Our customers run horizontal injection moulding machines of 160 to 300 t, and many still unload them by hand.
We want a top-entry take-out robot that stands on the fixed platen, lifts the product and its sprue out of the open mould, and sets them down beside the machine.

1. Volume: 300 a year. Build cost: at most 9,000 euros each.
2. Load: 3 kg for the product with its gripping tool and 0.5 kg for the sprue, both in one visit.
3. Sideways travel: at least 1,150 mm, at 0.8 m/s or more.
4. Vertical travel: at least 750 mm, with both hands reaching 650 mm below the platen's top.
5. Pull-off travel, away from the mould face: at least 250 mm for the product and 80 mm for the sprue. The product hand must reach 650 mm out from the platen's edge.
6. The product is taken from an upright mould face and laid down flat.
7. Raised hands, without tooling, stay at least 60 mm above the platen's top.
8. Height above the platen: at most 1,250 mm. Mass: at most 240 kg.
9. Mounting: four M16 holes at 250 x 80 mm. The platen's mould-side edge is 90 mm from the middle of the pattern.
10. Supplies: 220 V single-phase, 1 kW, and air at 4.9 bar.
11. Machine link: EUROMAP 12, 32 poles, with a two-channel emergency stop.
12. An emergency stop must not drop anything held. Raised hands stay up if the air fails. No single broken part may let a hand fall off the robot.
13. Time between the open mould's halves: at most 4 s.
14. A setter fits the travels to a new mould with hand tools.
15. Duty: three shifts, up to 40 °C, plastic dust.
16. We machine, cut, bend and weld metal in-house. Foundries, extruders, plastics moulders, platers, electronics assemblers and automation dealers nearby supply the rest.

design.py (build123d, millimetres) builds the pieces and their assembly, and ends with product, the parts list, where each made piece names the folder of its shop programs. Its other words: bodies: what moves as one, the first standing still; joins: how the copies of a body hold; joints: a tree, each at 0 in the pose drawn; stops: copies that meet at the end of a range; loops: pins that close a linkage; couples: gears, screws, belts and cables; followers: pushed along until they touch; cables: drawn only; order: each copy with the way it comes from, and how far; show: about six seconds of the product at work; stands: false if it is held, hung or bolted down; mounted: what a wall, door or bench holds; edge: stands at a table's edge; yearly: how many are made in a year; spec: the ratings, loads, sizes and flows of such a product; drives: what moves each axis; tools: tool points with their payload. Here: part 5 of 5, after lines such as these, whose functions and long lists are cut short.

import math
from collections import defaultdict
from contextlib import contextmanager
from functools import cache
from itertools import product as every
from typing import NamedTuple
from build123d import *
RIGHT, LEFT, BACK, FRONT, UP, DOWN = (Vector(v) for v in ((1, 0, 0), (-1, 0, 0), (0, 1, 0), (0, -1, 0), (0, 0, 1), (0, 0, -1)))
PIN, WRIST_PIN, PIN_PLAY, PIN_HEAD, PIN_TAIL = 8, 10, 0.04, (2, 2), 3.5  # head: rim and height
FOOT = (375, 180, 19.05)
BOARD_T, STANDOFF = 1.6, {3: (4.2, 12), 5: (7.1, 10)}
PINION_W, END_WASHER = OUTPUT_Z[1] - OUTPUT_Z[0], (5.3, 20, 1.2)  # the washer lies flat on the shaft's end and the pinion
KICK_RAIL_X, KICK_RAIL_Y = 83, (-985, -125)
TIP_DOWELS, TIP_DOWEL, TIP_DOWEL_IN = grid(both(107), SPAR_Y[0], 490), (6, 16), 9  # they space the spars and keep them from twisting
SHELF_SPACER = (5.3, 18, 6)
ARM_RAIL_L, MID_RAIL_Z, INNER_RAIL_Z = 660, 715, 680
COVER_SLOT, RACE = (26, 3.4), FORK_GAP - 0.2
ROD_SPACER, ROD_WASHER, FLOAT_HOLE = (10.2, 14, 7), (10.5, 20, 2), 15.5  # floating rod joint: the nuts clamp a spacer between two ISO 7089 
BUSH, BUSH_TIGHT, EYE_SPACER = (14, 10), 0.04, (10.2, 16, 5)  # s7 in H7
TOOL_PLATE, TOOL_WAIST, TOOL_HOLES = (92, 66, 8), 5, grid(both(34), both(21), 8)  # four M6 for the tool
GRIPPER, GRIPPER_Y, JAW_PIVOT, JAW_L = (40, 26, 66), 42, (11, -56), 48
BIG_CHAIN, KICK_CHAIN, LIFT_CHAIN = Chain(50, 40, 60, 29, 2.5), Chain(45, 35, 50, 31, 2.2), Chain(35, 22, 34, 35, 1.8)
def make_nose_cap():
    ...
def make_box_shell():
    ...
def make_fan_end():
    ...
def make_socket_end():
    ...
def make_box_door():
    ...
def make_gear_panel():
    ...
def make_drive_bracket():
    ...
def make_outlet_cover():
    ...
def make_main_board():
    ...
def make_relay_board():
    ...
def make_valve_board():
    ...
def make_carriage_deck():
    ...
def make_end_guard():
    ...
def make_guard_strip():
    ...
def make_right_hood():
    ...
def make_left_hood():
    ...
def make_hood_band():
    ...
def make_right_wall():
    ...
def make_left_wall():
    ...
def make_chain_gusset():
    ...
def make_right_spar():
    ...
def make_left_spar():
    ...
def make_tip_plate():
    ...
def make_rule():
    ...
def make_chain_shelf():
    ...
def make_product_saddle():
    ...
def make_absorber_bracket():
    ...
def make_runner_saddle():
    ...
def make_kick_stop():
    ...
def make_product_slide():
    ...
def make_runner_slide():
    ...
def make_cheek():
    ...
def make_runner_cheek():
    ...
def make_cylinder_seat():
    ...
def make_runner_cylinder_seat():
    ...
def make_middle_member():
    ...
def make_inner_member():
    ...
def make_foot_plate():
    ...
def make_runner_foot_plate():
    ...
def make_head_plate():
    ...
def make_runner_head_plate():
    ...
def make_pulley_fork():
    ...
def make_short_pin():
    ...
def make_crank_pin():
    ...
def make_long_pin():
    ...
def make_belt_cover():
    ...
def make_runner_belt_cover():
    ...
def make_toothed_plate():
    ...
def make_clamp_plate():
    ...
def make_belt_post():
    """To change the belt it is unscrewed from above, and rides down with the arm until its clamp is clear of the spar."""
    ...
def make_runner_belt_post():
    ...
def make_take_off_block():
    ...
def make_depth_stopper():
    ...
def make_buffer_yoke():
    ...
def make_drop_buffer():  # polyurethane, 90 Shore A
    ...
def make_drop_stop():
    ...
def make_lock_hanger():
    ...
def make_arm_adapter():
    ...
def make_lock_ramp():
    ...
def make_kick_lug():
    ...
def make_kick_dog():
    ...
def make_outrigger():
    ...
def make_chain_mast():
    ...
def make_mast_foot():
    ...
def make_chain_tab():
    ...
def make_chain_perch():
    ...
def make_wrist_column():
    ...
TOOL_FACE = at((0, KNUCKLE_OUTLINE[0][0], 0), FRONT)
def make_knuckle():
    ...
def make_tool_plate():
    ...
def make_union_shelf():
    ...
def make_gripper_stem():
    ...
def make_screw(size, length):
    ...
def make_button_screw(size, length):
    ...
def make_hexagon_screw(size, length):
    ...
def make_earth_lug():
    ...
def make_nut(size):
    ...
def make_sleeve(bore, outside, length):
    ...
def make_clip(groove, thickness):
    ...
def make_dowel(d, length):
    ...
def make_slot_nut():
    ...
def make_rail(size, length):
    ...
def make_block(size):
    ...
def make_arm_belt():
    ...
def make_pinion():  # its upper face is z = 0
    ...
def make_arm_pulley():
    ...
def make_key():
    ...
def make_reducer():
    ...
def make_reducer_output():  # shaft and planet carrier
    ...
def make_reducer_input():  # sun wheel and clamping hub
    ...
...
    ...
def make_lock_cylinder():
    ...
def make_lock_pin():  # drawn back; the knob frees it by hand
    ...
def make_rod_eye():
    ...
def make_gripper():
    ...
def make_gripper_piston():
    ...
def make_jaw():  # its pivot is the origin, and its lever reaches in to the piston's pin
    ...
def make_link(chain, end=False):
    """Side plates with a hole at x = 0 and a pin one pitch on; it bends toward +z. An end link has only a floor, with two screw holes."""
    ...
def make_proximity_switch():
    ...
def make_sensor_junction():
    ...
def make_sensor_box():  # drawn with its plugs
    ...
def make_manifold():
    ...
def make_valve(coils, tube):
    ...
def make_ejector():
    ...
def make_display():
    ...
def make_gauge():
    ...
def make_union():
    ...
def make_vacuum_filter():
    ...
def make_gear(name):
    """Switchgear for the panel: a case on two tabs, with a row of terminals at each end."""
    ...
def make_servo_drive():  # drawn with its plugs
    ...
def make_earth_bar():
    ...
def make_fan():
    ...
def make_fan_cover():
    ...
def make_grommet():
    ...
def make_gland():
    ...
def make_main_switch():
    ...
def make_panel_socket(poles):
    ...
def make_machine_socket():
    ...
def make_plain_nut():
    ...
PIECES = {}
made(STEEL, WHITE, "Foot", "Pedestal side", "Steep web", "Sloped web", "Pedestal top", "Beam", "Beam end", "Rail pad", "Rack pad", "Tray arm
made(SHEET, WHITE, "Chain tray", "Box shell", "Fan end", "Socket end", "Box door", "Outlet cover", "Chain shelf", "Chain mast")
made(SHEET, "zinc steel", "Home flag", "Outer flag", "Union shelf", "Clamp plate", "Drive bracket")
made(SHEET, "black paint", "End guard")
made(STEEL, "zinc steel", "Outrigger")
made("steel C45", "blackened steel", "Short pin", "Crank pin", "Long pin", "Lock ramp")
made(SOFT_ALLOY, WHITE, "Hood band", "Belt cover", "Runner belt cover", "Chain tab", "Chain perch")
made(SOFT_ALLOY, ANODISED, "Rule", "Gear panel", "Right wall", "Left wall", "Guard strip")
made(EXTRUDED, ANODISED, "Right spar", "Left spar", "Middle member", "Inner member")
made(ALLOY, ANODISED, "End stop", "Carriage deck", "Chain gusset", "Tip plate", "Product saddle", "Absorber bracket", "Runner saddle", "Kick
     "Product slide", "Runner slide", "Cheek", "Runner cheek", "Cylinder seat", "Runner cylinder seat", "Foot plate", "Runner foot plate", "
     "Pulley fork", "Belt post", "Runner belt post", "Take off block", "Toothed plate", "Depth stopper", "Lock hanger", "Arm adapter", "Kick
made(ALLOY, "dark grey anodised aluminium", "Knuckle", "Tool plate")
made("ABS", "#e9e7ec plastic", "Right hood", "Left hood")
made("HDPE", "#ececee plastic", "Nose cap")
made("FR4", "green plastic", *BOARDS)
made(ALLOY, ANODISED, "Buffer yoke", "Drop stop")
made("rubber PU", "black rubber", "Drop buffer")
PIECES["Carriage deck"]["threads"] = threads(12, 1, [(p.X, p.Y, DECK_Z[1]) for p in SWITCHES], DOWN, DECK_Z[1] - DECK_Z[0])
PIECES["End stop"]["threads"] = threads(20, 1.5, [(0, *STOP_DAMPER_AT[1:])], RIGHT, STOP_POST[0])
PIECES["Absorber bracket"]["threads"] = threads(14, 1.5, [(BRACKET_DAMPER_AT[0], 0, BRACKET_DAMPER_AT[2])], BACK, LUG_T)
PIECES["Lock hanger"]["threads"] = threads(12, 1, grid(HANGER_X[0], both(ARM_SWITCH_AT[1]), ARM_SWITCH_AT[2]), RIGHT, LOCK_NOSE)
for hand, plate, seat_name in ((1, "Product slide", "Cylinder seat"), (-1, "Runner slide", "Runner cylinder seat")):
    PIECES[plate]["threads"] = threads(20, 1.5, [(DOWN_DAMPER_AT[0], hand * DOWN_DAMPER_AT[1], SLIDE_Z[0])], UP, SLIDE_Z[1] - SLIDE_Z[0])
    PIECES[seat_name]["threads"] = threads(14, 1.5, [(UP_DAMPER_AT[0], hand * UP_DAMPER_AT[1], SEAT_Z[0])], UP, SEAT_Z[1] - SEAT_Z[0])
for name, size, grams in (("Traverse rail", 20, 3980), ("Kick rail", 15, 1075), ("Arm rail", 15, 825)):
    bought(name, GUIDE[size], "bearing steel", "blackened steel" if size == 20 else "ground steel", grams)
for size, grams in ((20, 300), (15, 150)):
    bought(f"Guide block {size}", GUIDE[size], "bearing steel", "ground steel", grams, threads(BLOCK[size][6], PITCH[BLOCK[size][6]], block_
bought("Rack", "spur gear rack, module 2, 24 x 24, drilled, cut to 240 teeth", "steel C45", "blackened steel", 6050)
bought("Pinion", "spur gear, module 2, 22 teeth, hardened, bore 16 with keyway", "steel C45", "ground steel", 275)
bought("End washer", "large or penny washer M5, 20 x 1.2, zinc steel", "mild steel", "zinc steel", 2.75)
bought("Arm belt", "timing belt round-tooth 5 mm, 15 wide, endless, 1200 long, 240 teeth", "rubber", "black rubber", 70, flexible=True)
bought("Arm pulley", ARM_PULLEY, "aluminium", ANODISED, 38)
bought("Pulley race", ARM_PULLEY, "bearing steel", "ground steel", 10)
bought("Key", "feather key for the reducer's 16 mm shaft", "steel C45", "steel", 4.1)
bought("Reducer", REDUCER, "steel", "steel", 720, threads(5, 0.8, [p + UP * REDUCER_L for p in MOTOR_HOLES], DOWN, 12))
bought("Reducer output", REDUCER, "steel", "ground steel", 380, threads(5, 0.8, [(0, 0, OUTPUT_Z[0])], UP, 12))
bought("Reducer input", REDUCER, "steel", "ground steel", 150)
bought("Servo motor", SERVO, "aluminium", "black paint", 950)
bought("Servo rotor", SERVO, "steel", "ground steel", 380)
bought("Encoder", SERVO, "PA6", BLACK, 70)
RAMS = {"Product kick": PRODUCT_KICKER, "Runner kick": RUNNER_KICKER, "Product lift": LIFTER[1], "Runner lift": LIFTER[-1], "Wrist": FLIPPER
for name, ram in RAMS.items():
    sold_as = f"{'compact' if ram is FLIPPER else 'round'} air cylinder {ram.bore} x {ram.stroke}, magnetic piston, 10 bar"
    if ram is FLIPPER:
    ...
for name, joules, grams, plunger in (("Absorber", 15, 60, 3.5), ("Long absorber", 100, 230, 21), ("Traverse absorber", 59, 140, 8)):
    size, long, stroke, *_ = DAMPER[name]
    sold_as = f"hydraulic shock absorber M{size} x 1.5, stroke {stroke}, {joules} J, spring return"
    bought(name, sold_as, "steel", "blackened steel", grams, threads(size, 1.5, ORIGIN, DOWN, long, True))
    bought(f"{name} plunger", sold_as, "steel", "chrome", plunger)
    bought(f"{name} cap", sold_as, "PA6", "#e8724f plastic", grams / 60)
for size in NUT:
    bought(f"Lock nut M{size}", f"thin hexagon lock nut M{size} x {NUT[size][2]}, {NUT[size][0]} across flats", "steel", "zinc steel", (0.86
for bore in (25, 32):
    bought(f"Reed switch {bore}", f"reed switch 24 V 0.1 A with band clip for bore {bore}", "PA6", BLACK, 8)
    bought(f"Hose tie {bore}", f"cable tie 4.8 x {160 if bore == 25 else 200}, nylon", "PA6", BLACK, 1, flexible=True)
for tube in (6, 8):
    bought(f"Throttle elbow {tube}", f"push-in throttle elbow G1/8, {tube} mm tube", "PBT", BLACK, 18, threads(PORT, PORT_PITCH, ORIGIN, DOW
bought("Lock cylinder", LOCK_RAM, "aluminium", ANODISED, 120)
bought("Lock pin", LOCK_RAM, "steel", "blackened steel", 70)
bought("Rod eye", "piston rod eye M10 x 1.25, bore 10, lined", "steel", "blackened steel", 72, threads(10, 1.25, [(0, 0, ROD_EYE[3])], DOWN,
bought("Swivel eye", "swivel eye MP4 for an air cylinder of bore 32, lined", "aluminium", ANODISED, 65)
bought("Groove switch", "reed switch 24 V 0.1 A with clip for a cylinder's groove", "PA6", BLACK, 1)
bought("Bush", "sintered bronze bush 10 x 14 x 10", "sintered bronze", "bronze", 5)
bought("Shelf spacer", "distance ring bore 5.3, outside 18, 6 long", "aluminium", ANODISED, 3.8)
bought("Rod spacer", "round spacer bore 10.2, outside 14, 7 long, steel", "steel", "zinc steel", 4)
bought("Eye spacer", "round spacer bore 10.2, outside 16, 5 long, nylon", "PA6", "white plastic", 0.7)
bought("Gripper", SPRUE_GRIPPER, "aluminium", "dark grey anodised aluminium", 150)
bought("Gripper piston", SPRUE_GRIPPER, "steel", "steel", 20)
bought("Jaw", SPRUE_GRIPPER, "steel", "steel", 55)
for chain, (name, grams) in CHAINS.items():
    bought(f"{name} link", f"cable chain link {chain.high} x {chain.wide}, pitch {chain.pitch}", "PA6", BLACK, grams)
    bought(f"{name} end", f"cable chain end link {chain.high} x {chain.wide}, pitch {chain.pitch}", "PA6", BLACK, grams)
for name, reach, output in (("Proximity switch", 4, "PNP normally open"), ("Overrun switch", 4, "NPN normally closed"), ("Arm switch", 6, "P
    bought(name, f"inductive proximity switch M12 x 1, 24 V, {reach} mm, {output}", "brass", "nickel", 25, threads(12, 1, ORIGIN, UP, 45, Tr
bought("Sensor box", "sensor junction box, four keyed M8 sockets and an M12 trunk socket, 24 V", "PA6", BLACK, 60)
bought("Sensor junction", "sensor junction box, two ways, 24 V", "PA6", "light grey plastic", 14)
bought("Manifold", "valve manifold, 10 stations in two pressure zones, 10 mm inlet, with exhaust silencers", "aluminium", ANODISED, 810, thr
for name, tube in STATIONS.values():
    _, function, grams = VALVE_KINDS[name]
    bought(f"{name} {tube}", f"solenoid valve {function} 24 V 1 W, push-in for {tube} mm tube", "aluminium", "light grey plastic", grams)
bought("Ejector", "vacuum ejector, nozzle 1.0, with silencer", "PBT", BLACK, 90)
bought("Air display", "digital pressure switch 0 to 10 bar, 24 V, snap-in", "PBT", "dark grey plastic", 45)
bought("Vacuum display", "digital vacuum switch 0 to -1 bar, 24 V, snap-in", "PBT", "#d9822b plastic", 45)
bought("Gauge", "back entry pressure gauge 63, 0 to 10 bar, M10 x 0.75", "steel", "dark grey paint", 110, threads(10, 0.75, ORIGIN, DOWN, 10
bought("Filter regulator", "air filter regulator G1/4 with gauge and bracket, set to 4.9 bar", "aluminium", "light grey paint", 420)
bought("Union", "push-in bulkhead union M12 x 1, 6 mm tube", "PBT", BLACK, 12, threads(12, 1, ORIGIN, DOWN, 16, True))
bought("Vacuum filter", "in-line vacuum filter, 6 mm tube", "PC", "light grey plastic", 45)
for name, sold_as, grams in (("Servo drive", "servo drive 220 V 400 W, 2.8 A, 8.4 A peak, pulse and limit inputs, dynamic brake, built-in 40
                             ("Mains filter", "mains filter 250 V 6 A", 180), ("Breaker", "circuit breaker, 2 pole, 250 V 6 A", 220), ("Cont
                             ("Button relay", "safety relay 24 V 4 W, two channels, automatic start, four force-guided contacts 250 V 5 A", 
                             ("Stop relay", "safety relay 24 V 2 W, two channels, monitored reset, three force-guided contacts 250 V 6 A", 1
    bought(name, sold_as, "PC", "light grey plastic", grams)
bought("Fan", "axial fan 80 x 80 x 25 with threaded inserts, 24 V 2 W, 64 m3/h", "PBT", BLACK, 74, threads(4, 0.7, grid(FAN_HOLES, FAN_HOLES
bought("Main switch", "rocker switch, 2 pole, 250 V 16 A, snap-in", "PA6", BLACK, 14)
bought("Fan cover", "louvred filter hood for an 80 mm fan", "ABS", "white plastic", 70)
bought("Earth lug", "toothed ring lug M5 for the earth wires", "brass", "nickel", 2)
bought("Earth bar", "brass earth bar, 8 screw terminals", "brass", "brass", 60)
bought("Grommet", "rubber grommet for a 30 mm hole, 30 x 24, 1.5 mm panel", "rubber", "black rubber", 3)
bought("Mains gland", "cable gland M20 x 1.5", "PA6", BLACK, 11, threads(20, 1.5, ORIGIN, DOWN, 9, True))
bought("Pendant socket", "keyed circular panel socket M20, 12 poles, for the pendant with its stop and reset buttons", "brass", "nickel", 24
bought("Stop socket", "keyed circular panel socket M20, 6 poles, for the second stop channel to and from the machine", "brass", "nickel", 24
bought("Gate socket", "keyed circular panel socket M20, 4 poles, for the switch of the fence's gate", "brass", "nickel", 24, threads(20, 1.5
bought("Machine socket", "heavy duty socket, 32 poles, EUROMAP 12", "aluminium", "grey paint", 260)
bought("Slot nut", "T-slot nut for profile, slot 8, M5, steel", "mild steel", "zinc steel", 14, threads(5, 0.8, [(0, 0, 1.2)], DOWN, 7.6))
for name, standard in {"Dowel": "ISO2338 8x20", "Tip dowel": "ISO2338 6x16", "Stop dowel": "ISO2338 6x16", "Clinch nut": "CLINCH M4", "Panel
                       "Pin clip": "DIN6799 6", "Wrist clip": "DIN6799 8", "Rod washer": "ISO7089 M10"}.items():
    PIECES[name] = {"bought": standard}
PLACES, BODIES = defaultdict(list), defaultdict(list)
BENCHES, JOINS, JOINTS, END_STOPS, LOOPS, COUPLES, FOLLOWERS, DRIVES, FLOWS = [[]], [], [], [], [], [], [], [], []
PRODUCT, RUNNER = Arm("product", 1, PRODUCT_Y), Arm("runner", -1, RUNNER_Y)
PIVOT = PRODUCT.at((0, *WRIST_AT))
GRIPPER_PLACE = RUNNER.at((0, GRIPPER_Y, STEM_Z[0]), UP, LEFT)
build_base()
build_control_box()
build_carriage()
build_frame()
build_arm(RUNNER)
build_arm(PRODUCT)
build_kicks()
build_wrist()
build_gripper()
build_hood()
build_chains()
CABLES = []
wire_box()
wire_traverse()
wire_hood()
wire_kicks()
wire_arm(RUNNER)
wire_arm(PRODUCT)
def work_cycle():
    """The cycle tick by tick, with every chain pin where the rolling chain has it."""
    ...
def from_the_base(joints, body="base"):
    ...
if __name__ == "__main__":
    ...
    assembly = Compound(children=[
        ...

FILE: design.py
        PLACES["Box shell"][0] * make_box_shell(),  # Box shell-1
        PLACES["Fan end"][0] * make_fan_end(),  # Fan end-1
        PLACES["Socket end"][0] * make_socket_end(),  # Socket end-1
        *[place * make_sleeve(5, *STANDOFF[5]) for place in PLACES["Panel standoff"]],  # Panel standoff
        PLACES["Fan"][0] * make_fan(),  # Fan-1
        PLACES["Fan cover"][0] * make_fan_cover(),  # Fan cover-1
        *[place * make_screw(4, 10) for place in PLACES["Screw M4x10"]],  # Screw M4x10
        PLACES["Outlet cover"][0] * make_outlet_cover(),  # Outlet cover-1
        *[place * make_button_screw(4, 8) for place in PLACES["Button screw M4x8"]],  # Button screw M4x8
        PLACES["Grommet"][0] * make_grommet(),  # Grommet-1
        PLACES["Mains gland"][0] * make_gland(),  # Mains gland-1
        *[place * make_nut(20) for place in PLACES["Lock nut M20"]],  # Lock nut M20
        PLACES["Pendant socket"][0] * make_panel_socket(12),  # Pendant socket-1
        PLACES["Stop socket"][0] * make_panel_socket(6),  # Stop socket-1
        PLACES["Gate socket"][0] * make_panel_socket(4),  # Gate socket-1
        PLACES["Main switch"][0] * make_main_switch(),  # Main switch-1
        PLACES["Machine socket"][0] * make_machine_socket(),  # Machine socket-1
        PLACES["Earth screw M5x16"][0] * make_button_screw(5, 16),  # Earth screw M5x16-1
        *[place * make_button_screw(5, 12) for place in PLACES["Earth screw M5x12"]],  # Earth screw M5x12
        *[place * make_earth_lug() for place in PLACES["Earth lug"]],  # Earth lug
        *[place * make_plain_nut() for place in PLACES["Nut M5"]],  # Nut M5
        *[place * make_button_screw(8, 10) for place in PLACES["Button screw M8x10"]],  # Button screw M8x10
        PLACES["Gear panel"][0] * make_gear_panel(),  # Gear panel-1
        *[place * make_sleeve(3, *STANDOFF[3]) for place in PLACES["Board standoff"]],  # Board standoff
        PLACES["Main board"][0] * make_main_board(),  # Main board-1
        PLACES["Relay board"][0] * make_relay_board(),  # Relay board-1
        PLACES["Earth bar"][0] * make_earth_bar(),  # Earth bar-1
        *[place * make_drive_bracket() for place in PLACES["Drive bracket"]],  # Drive bracket
        PLACES["Servo drive"][0] * make_servo_drive(),  # Servo drive-1
        PLACES["Power supply"][0] * make_gear("Power supply"),  # Power supply-1
        PLACES["Mains filter"][0] * make_gear("Mains filter"),  # Mains filter-1
        PLACES["Breaker"][0] * make_gear("Breaker"),  # Breaker-1
        PLACES["Contactor"][0] * make_gear("Contactor"),  # Contactor-1
        PLACES["Button relay"][0] * make_gear("Button relay"),  # Button relay-1
        PLACES["Stop relay"][0] * make_gear("Stop relay"),  # Stop relay-1
        PLACES["Box door"][0] * make_box_door(),  # Box door-1
        PLACES["Carriage deck"][0] * make_carriage_deck(),  # Carriage deck-1
        PLACES["Reducer"][0] * make_reducer(),  # Reducer-1
        PLACES["Reducer output"][0] * make_reducer_output(),  # Reducer output-1
        PLACES["Reducer input"][0] * make_reducer_input(),  # Reducer input-1
        PLACES["Key"][0] * make_key(),  # Key-1
        PLACES["Pinion"][0] * make_pinion(),  # Pinion-1
        PLACES["End washer"][0] * make_sleeve(*END_WASHER),  # End washer-1
        *[place * make_guard_strip() for place in PLACES["Guard strip"]],  # Guard strip
        *[place * make_button_screw(4, 12) for place in PLACES["Button screw M4x12"]],  # Button screw M4x12
        *[place * make_screw(5, 16) for place in PLACES["Screw M5x16"]],  # Screw M5x16
        *[place * make_end_guard() for place in PLACES["End guard"]],  # End guard
        PLACES["Servo motor"][0] * make_servo_motor(),  # Servo motor-1
        PLACES["Servo rotor"][0] * make_servo_rotor(),  # Servo rotor-1
        PLACES["Encoder"][0] * make_encoder(),  # Encoder-1
        *[place * make_proximity_switch() for place in PLACES["Proximity switch"]],  # Proximity switch
        *[place * make_proximity_switch() for place in PLACES["Overrun switch"]],  # Overrun switch
        *[place * make_nut(12) for place in PLACES["Lock nut M12"]],  # Lock nut M12
        PLACES["Manifold"][0] * make_manifold(),  # Manifold-1
        *[place * make_screw(5, 35) for place in PLACES["Screw M5x35"]],  # Screw M5x35
        PLACES["Single valve 8"][0] * make_valve(1, 8),  # Single valve 8-1
        *[place * make_valve(2, 8) for place in PLACES["Venting valve 8"]],  # Venting valve 8
        *[place * make_valve(2, 8) for place in PLACES["Holding valve 8"]],  # Holding valve 8
        PLACES["Holding valve 6"][0] * make_valve(2, 6),  # Holding valve 6-1
        *[place * make_valve(1, 4) for place in PLACES["Single valve 4"]],  # Single valve 4
        PLACES["Latching valve 6"][0] * make_valve(1, 6),  # Latching valve 6-1
        PLACES["Latching valve 4"][0] * make_valve(1, 4),  # Latching valve 4-1
        *[place * make_screw(3, 40) for place in PLACES["Screw M3x40"]],  # Screw M3x40
        PLACES["Ejector"][0] * make_ejector(),  # Ejector-1
        *[place * make_screw(4, 45) for place in PLACES["Screw M4x45"]],  # Screw M4x45
        PLACES["Right spar"][0] * make_right_spar(),  # Right spar-1
        *[place * make_screw(8, 35) for place in PLACES["Screw M8x35"]],  # Screw M8x35
        *[place * make_dowel(*TIP_DOWEL) for place in PLACES["Tip dowel"]],  # Tip dowel
        *[place * make_rail(15, KICK_RAIL_Y[1] - KICK_RAIL_Y[0]) for place in PLACES["Kick rail"]],  # Kick rail
        PLACES["Left spar"][0] * make_left_spar(),  # Left spar-1
        PLACES["Rule"][0] * make_rule(),  # Rule-1
        *[place * make_slot_nut() for place in PLACES["Slot nut"]],  # Slot nut
        *[place * make_sleeve(*SHELF_SPACER) for place in PLACES["Shelf spacer"]],  # Shelf spacer

        PLACES["Chain shelf"][0] * make_chain_shelf(),  # Chain shelf-1
        *[place * make_button_screw(5, 16) for place in PLACES["Button screw M5x16"]],  # Button screw M5x16
        *[place * make_block(15) for place in PLACES["Guide block 15"]],  # Guide block 15
        *[place * make_inner_member() for place in PLACES["Inner member"]],  # Inner member
        *[place * make_rail(15, ARM_RAIL_L) for place in PLACES["Arm rail"]],  # Arm rail
        *[place * make_take_off_block() for place in PLACES["Take off block"]],  # Take off block
        *[place * make_screw(4, 20) for place in PLACES["Screw M4x20"]],  # Screw M4x20
        *[place * make_buffer_yoke() for place in PLACES["Buffer yoke"]],  # Buffer yoke
        *[place * make_drop_buffer() for place in PLACES["Drop buffer"]],  # Drop buffer
        *[place * make_middle_member() for place in PLACES["Middle member"]],  # Middle member
        *[place * make_dowel(*TIP_DOWEL) for place in PLACES["Stop dowel"]],  # Stop dowel
        *[place * make_drop_stop() for place in PLACES["Drop stop"]],  # Drop stop
        PLACES["Runner cheek"][0] * make_runner_cheek(),  # Runner cheek-1
        PLACES["Runner slide"][0] * make_runner_slide(),  # Runner slide-1
        *[place * make_screw(8, 25) for place in PLACES["Screw M8x25"]],  # Screw M8x25
        *[place * make_screw(8, 30) for place in PLACES["Screw M8x30"]],  # Screw M8x30
        PLACES["Runner belt post"][0] * make_runner_belt_post(),  # Runner belt post-1
        *[place * make_lock_hanger() for place in PLACES["Lock hanger"]],  # Lock hanger
        *[place * make_screw(5, 25) for place in PLACES["Screw M5x25"]],  # Screw M5x25
        *[place * make_depth_stopper() for place in PLACES["Depth stopper"]],  # Depth stopper
        *[place * make_damper("Long absorber") for place in PLACES["Long absorber"]],  # Long absorber
        *[place * make_plunger("Long absorber") for place in PLACES["Long absorber plunger"]],  # Long absorber plunger
        *[place * make_damper_cap("Long absorber") for place in PLACES["Long absorber cap"]],  # Long absorber cap
        PLACES["Runner lift barrel"][0] * make_barrel(RAMS["Runner lift"]),  # Runner lift barrel-1
        PLACES["Runner lift caps"][0] * make_caps(RAMS["Runner lift"]),  # Runner lift caps-1
        PLACES["Runner lift rod"][0] * make_rod(RAMS["Runner lift"]),  # Runner lift rod-1
        *[place * make_reed_switch(25) for place in PLACES["Reed switch 25"]],  # Reed switch 25
        PLACES["Runner cylinder seat"][0] * make_runner_cylinder_seat(),  # Runner cylinder seat-1
        *[place * make_nut(22) for place in PLACES["Lock nut M22"]],  # Lock nut M22
        *[place * make_damper("Absorber") for place in PLACES["Absorber"]],  # Absorber
        *[place * make_plunger("Absorber") for place in PLACES["Absorber plunger"]],  # Absorber plunger
        *[place * make_damper_cap("Absorber") for place in PLACES["Absorber cap"]],  # Absorber cap
        *[place * make_nut(14) for place in PLACES["Lock nut M14"]],  # Lock nut M14
        *[place * make_elbow(8) for place in PLACES["Throttle elbow 8"]],  # Throttle elbow 8
        *[place * make_hose_tie(25) for place in PLACES["Hose tie 25"]],  # Hose tie 25
        *[place * make_nut(10) for place in PLACES["Lock nut M10"]],  # Lock nut M10
        PLACES["Runner foot plate"][0] * make_runner_foot_plate(),  # Runner foot plate-1
        PLACES["Runner head plate"][0] * make_runner_head_plate(),  # Runner head plate-1
        *[place * make_pulley_fork() for place in PLACES["Pulley fork"]],  # Pulley fork
        *[place * make_arm_pulley() for place in PLACES["Arm pulley"]],  # Arm pulley
        *[place * make_sleeve(PIN, 12, RACE) for place in PLACES["Pulley race"]],  # Pulley race
        *[place * make_short_pin() for place in PLACES["Short pin"]],  # Short pin
        *[place * make_clip(6, 0.7) for place in PLACES["Pin clip"]],  # Pin clip
        *[place * make_hexagon_screw(5, 40) for place in PLACES["Hexagon screw M5x40"]],  # Hexagon screw M5x40
        *[place * make_arm_belt() for place in PLACES["Arm belt"]],  # Arm belt
        *[place * make_clamp_plate() for place in PLACES["Clamp plate"]],  # Clamp plate
        *[place * make_button_screw(3, 12) for place in PLACES["Button screw M3x12"]],  # Button screw M3x12
        *[place * make_toothed_plate() for place in PLACES["Toothed plate"]],  # Toothed plate
        PLACES["Runner belt cover"][0] * make_runner_belt_cover(),  # Runner belt cover-1
        *[place * make_button_screw(3, 8) for place in PLACES["Button screw M3x8"]],  # Button screw M3x8
        *[place * make_arm_adapter() for place in PLACES["Arm adapter"]],  # Arm adapter
        *[place * make_lock_ramp() for place in PLACES["Lock ramp"]],  # Lock ramp
        *[place * make_screw(4, 30) for place in PLACES["Screw M4x30"]],  # Screw M4x30
        *[place * make_chain_tab() for place in PLACES["Chain tab"]],  # Chain tab
        *[place * make_screw(4, 12) for place in PLACES["Screw M4x12"]],  # Screw M4x12
        *[place * make_chain_perch() for place in PLACES["Chain perch"]],  # Chain perch
        *[place * make_mast_foot() for place in PLACES["Mast foot"]],  # Mast foot
        *[place * make_chain_mast() for place in PLACES["Chain mast"]],  # Chain mast
        *[place * make_screw(5, 12) for place in PLACES["Screw M5x12"]],  # Screw M5x12
        *[place * make_sensor_box() for place in PLACES["Sensor box"]],  # Sensor box
        *[place * make_proximity_switch() for place in PLACES["Arm switch"]],  # Arm switch
        *[place * make_lock_cylinder() for place in PLACES["Lock cylinder"]],  # Lock cylinder
        *[place * make_lock_pin() for place in PLACES["Lock pin"]],  # Lock pin
        *[place * make_screw(4, 50) for place in PLACES["Screw M4x50"]],  # Screw M4x50
        PLACES["Cheek"][0] * make_cheek(),  # Cheek-1
        PLACES["Product slide"][0] * make_product_slide(),  # Product slide-1
        PLACES["Belt post"][0] * make_belt_post(),  # Belt post-1
        PLACES["Product lift barrel"][0] * make_barrel(RAMS["Product lift"]),  # Product lift barrel-1
        PLACES["Product lift caps"][0] * make_caps(RAMS["Product lift"]),  # Product lift caps-1
        PLACES["Product lift rod"][0] * make_rod(RAMS["Product lift"]),  # Product lift rod-1
        *[place * make_reed_switch(32) for place in PLACES["Reed switch 32"]],  # Reed switch 32
        PLACES["Cylinder seat"][0] * make_cylinder_seat(),  # Cylinder seat-1
        PLACES["Lock nut M24"][0] * make_nut(24),  # Lock nut M24-1
        *[place * make_hose_tie(32) for place in PLACES["Hose tie 32"]],  # Hose tie 32
        PLACES["Foot plate"][0] * make_foot_plate(),  # Foot plate-1
        PLACES["Head plate"][0] * make_head_plate(),  # Head plate-1
        PLACES["Belt cover"][0] * make_belt_cover(),  # Belt cover-1
        PLACES["Outrigger"][0] * make_outrigger(),  # Outrigger-1
        PLACES["Runner saddle"][0] * make_runner_saddle(),  # Runner saddle-1
        PLACES["Runner kick barrel"][0] * make_barrel(RAMS["Runner kick"]),  # Runner kick barrel-1
        PLACES["Runner kick caps"][0] * make_caps(RAMS["Runner kick"]),  # Runner kick caps-1
        PLACES["Runner kick rod"][0] * make_rod(RAMS["Runner kick"]),  # Runner kick rod-1
        *[place * make_sleeve(*ROD_WASHER) for place in PLACES["Rod washer"]],  # Rod washer
        PLACES["Rod spacer"][0] * make_sleeve(*ROD_SPACER),  # Rod spacer-1
        *[place * make_kick_stop() for place in PLACES["Kick stop"]],  # Kick stop
        *[place * make_kick_dog() for place in PLACES["Kick dog"]],  # Kick dog
        PLACES["Product saddle"][0] * make_product_saddle(),  # Product saddle-1
        *[place * make_absorber_bracket() for place in PLACES["Absorber bracket"]],  # Absorber bracket
        PLACES["Product kick barrel"][0] * make_barrel(RAMS["Product kick"]),  # Product kick barrel-1
        PLACES["Product kick caps"][0] * make_caps(RAMS["Product kick"]),  # Product kick caps-1
        PLACES["Product kick rod"][0] * make_rod(RAMS["Product kick"]),  # Product kick rod-1
        PLACES["Kick lug"][0] * make_kick_lug(),  # Kick lug-1
        PLACES["Tip plate"][0] * make_tip_plate(),  # Tip plate-1
        *[place * make_button_screw(8, 25) for place in PLACES["Button screw M8x25"]],  # Button screw M8x25
        PLACES["Wrist column"][0] * make_wrist_column(),  # Wrist column-1
        *[place * make_button_screw(4, 16) for place in PLACES["Button screw M4x16"]],  # Button screw M4x16
        PLACES["Wrist barrel"][0] * make_wrist_barrel(),  # Wrist barrel-1
        PLACES["Wrist caps"][0] * make_wrist_caps(),  # Wrist caps-1
        PLACES["Wrist rod"][0] * make_rod(RAMS["Wrist"]),  # Wrist rod-1
        PLACES["Swivel eye"][0] * make_swivel_eye(),  # Swivel eye-1
        *[place * make_button_screw(6, 16) for place in PLACES["Button screw M6x16"]],  # Button screw M6x16
        *[place * make_groove_switch() for place in PLACES["Groove switch"]],  # Groove switch
        *[place * make_elbow(6) for place in PLACES["Throttle elbow 6"]],  # Throttle elbow 6
        PLACES["Rod eye"][0] * make_rod_eye(),  # Rod eye-1
        PLACES["Knuckle"][0] * make_knuckle(),  # Knuckle-1
        *[place * make_sleeve(WRIST_PIN + 0.01, BUSH[0] + BUSH_TIGHT, BUSH[1]) for place in PLACES["Bush"]],  # Bush
        PLACES["Crank pin"][0] * make_crank_pin(),  # Crank pin-1
        *[place * make_clip(8, 1) for place in PLACES["Wrist clip"]],  # Wrist clip
        *[place * make_long_pin() for place in PLACES["Long pin"]],  # Long pin
        *[place * make_sleeve(*EYE_SPACER) for place in PLACES["Eye spacer"]],  # Eye spacer
        PLACES["Tool plate"][0] * make_tool_plate(),  # Tool plate-1
        PLACES["Union shelf"][0] * make_union_shelf(),  # Union shelf-1
        *[place * make_union() for place in PLACES["Union"]],  # Union
        PLACES["Vacuum filter"][0] * make_vacuum_filter(),  # Vacuum filter-1
        PLACES["Sensor junction"][0] * make_sensor_junction(),  # Sensor junction-1
        *[place * make_screw(3, 20) for place in PLACES["Screw M3x20"]],  # Screw M3x20
        PLACES["Gripper stem"][0] * make_gripper_stem(),  # Gripper stem-1
        *[place * make_screw(4, 25) for place in PLACES["Screw M4x25"]],  # Screw M4x25
        PLACES["Gripper"][0] * make_gripper(),  # Gripper-1
        PLACES["Gripper piston"][0] * make_gripper_piston(),  # Gripper piston-1
        *[place * make_jaw() for place in PLACES["Jaw"]],  # Jaw
        PLACES["Left wall"][0] * make_left_wall(),  # Left wall-1
        PLACES["Valve board"][0] * make_valve_board(),  # Valve board-1
        PLACES["Right wall"][0] * make_right_wall(),  # Right wall-1
        PLACES["Air display"][0] * make_display(),  # Air display-1
        PLACES["Vacuum display"][0] * make_display(),  # Vacuum display-1
        PLACES["Left hood"][0] * make_left_hood(),  # Left hood-1
        PLACES["Right hood"][0] * make_right_hood(),  # Right hood-1
        PLACES["Hood band"][0] * make_hood_band(),  # Hood band-1
        PLACES["Gauge"][0] * make_gauge(),  # Gauge-1
        PLACES["Chain gusset"][0] * make_chain_gusset(),  # Chain gusset-1
        PLACES["Nose cap"][0] * make_nose_cap(),  # Nose cap-1
        *[place * make_link(BIG_CHAIN, end=True) for place in PLACES["Traverse chain end"]],  # Traverse chain end
        *[place * make_button_screw(4, 10) for place in PLACES["Button screw M4x10"]],  # Button screw M4x10
        *[place * make_link(BIG_CHAIN) for place in PLACES["Traverse chain link"]],  # Traverse chain link
        *[place * make_link(KICK_CHAIN, end=True) for place in PLACES["Kick chain end"]],  # Kick chain end
        *[place * make_link(KICK_CHAIN) for place in PLACES["Kick chain link"]],  # Kick chain link
        *[place * make_link(LIFT_CHAIN, end=True) for place in PLACES["Lift chain end"]],  # Lift chain end
        *[place * make_link(LIFT_CHAIN) for place in PLACES["Lift chain link"]],  # Lift chain link
    ])

product = {
    "name": "Traverse take-out robot",
    "yearly": 300,
    "pieces": PIECES,
    "bodies": BODIES,
    "joins": JOINS,
    "joints": from_the_base(JOINTS),
    "stops": END_STOPS,
    "loops": LOOPS,
    "couples": COUPLES,
    "followers": FOLLOWERS,
    "drives": DRIVES,
    "tools": [{"on": "Tool plate-1", "at": (PIVOT * TOOL_FACE * Pos(0, 0, TOOL_PLATE[2])).position, "payload_kg": 3},
              {"on": "Gripper-1", "at": GRIPPER_PLACE.position + UP * (JAW_PIVOT[1] - JAW_L + 8), "payload_kg": 0.5}],
    # Rails. 220 V AC, 6 A: mains cord, main switch, breaker, mains filter; from there to the power supply, and through the contactor to the servo drive.
    #   Earth: mains cord to its own terminal of the earth bar, which is screwed to the bare gear panel; from there a lead each to the machine socket, the mains filter,
    #   the servo drive, the power supply and its 0 V, and the studs of box, beam and door, and through the motor cable to the carriage.
    #   24 V DC, 2.2 A: power supply to safety relays, main board, relay board and, in the grey carriage cable, valve board. 5 V, 0.5 A: a converter on main and valve board.
    # Servo motor, 2.8 A, 8.4 A peak: servo drive, orange cable. Encoder: servo drive, green cable. Both run in the traverse chain. The level axis has no holding brake.
    # Servo drive: pulse, direction, enable and clear from the main board; ready, arrived and alarm back to it. Its own resistor takes what the carriage gives back in braking.
    #   The two overrun switches reach its limit inputs by plain copper: valve board, thin grey cable, main board.
    # Stop circuit, yellow cables. The pendant's stop button has two channels into the button relay. Two of its four contacts are the robot's emergency stop to the
    #   moulding machine (EUROMAP 12, 19 and 27, and the stop socket); the other two are the channels of the stop relay, whose supply runs through the machine's emergency stop (1, 9) and gate (3, 11).
    #   The fence gate's two contacts lie one in each of these channels, and the machine's second emergency stop contact, from the stop socket, lies in one of them.
    #   The stop relay stays dropped until the pendant's reset is pressed with the contactor's mirror contact shut. Its three contacts switch:
    #   SAFE24, 0.2 A: contactor coil, the servo drive's inputs, and all five permits to the machine;
    #   AXIS24, 0.3 A: the twelve coils of kicks, lifts, wrist and locks. The kicks vent, lifts and wrist are held by their pilot checks, and the lock pins spring out;
    #   DUMP24, 42 mA: the dump valve, which vents the gallery of all these valves. Vacuum and gripper keep their air and their 24 V.
    # Moulding machine, machine socket: six fused dry contacts for 250 V on the relay board; six dry contacts of the machine, on the robot's 24 V, to the main board.
    #   A resistor on the relay board loads each of the machine's contacts, since EUROMAP 12 asks for 6 mA or more.
    # Fan, 0.1 A: relay board, red and black lead. Fifteen valve coils, 42 mA each: valve board, a socket and a black lead each. The two latching valves take pulses, and hold without current.
    # Two zone switches, two pressure switches, four reed switches of the kicks: inputs of the valve board, a socket and a black lead each.
    # Lift reed switches, lock and arm switch on one plug, and gripper switch or the wrist's pair: plugs of the sensor box on each slide; its trunk cable runs in the kick chain to the valve board.
    #   The valve board talks to the main board by RS-485, in the thin grey cable. All receivers, the pendant's too, are fail-safe: they read an idle bus as high.
    "cables": CABLES,
    "order": BENCHES[0],
    "show": work_cycle(),
    "stands": False,
    "mounted": ["Foot-1"],
    "edge": [0, -1, FOOT[1] / 2],  # the platen ends at the foot; the arms go down in front of it
    "spec": {"grams": 215000, "volts": 220, "watts": 1000, "flows": FLOWS},
}
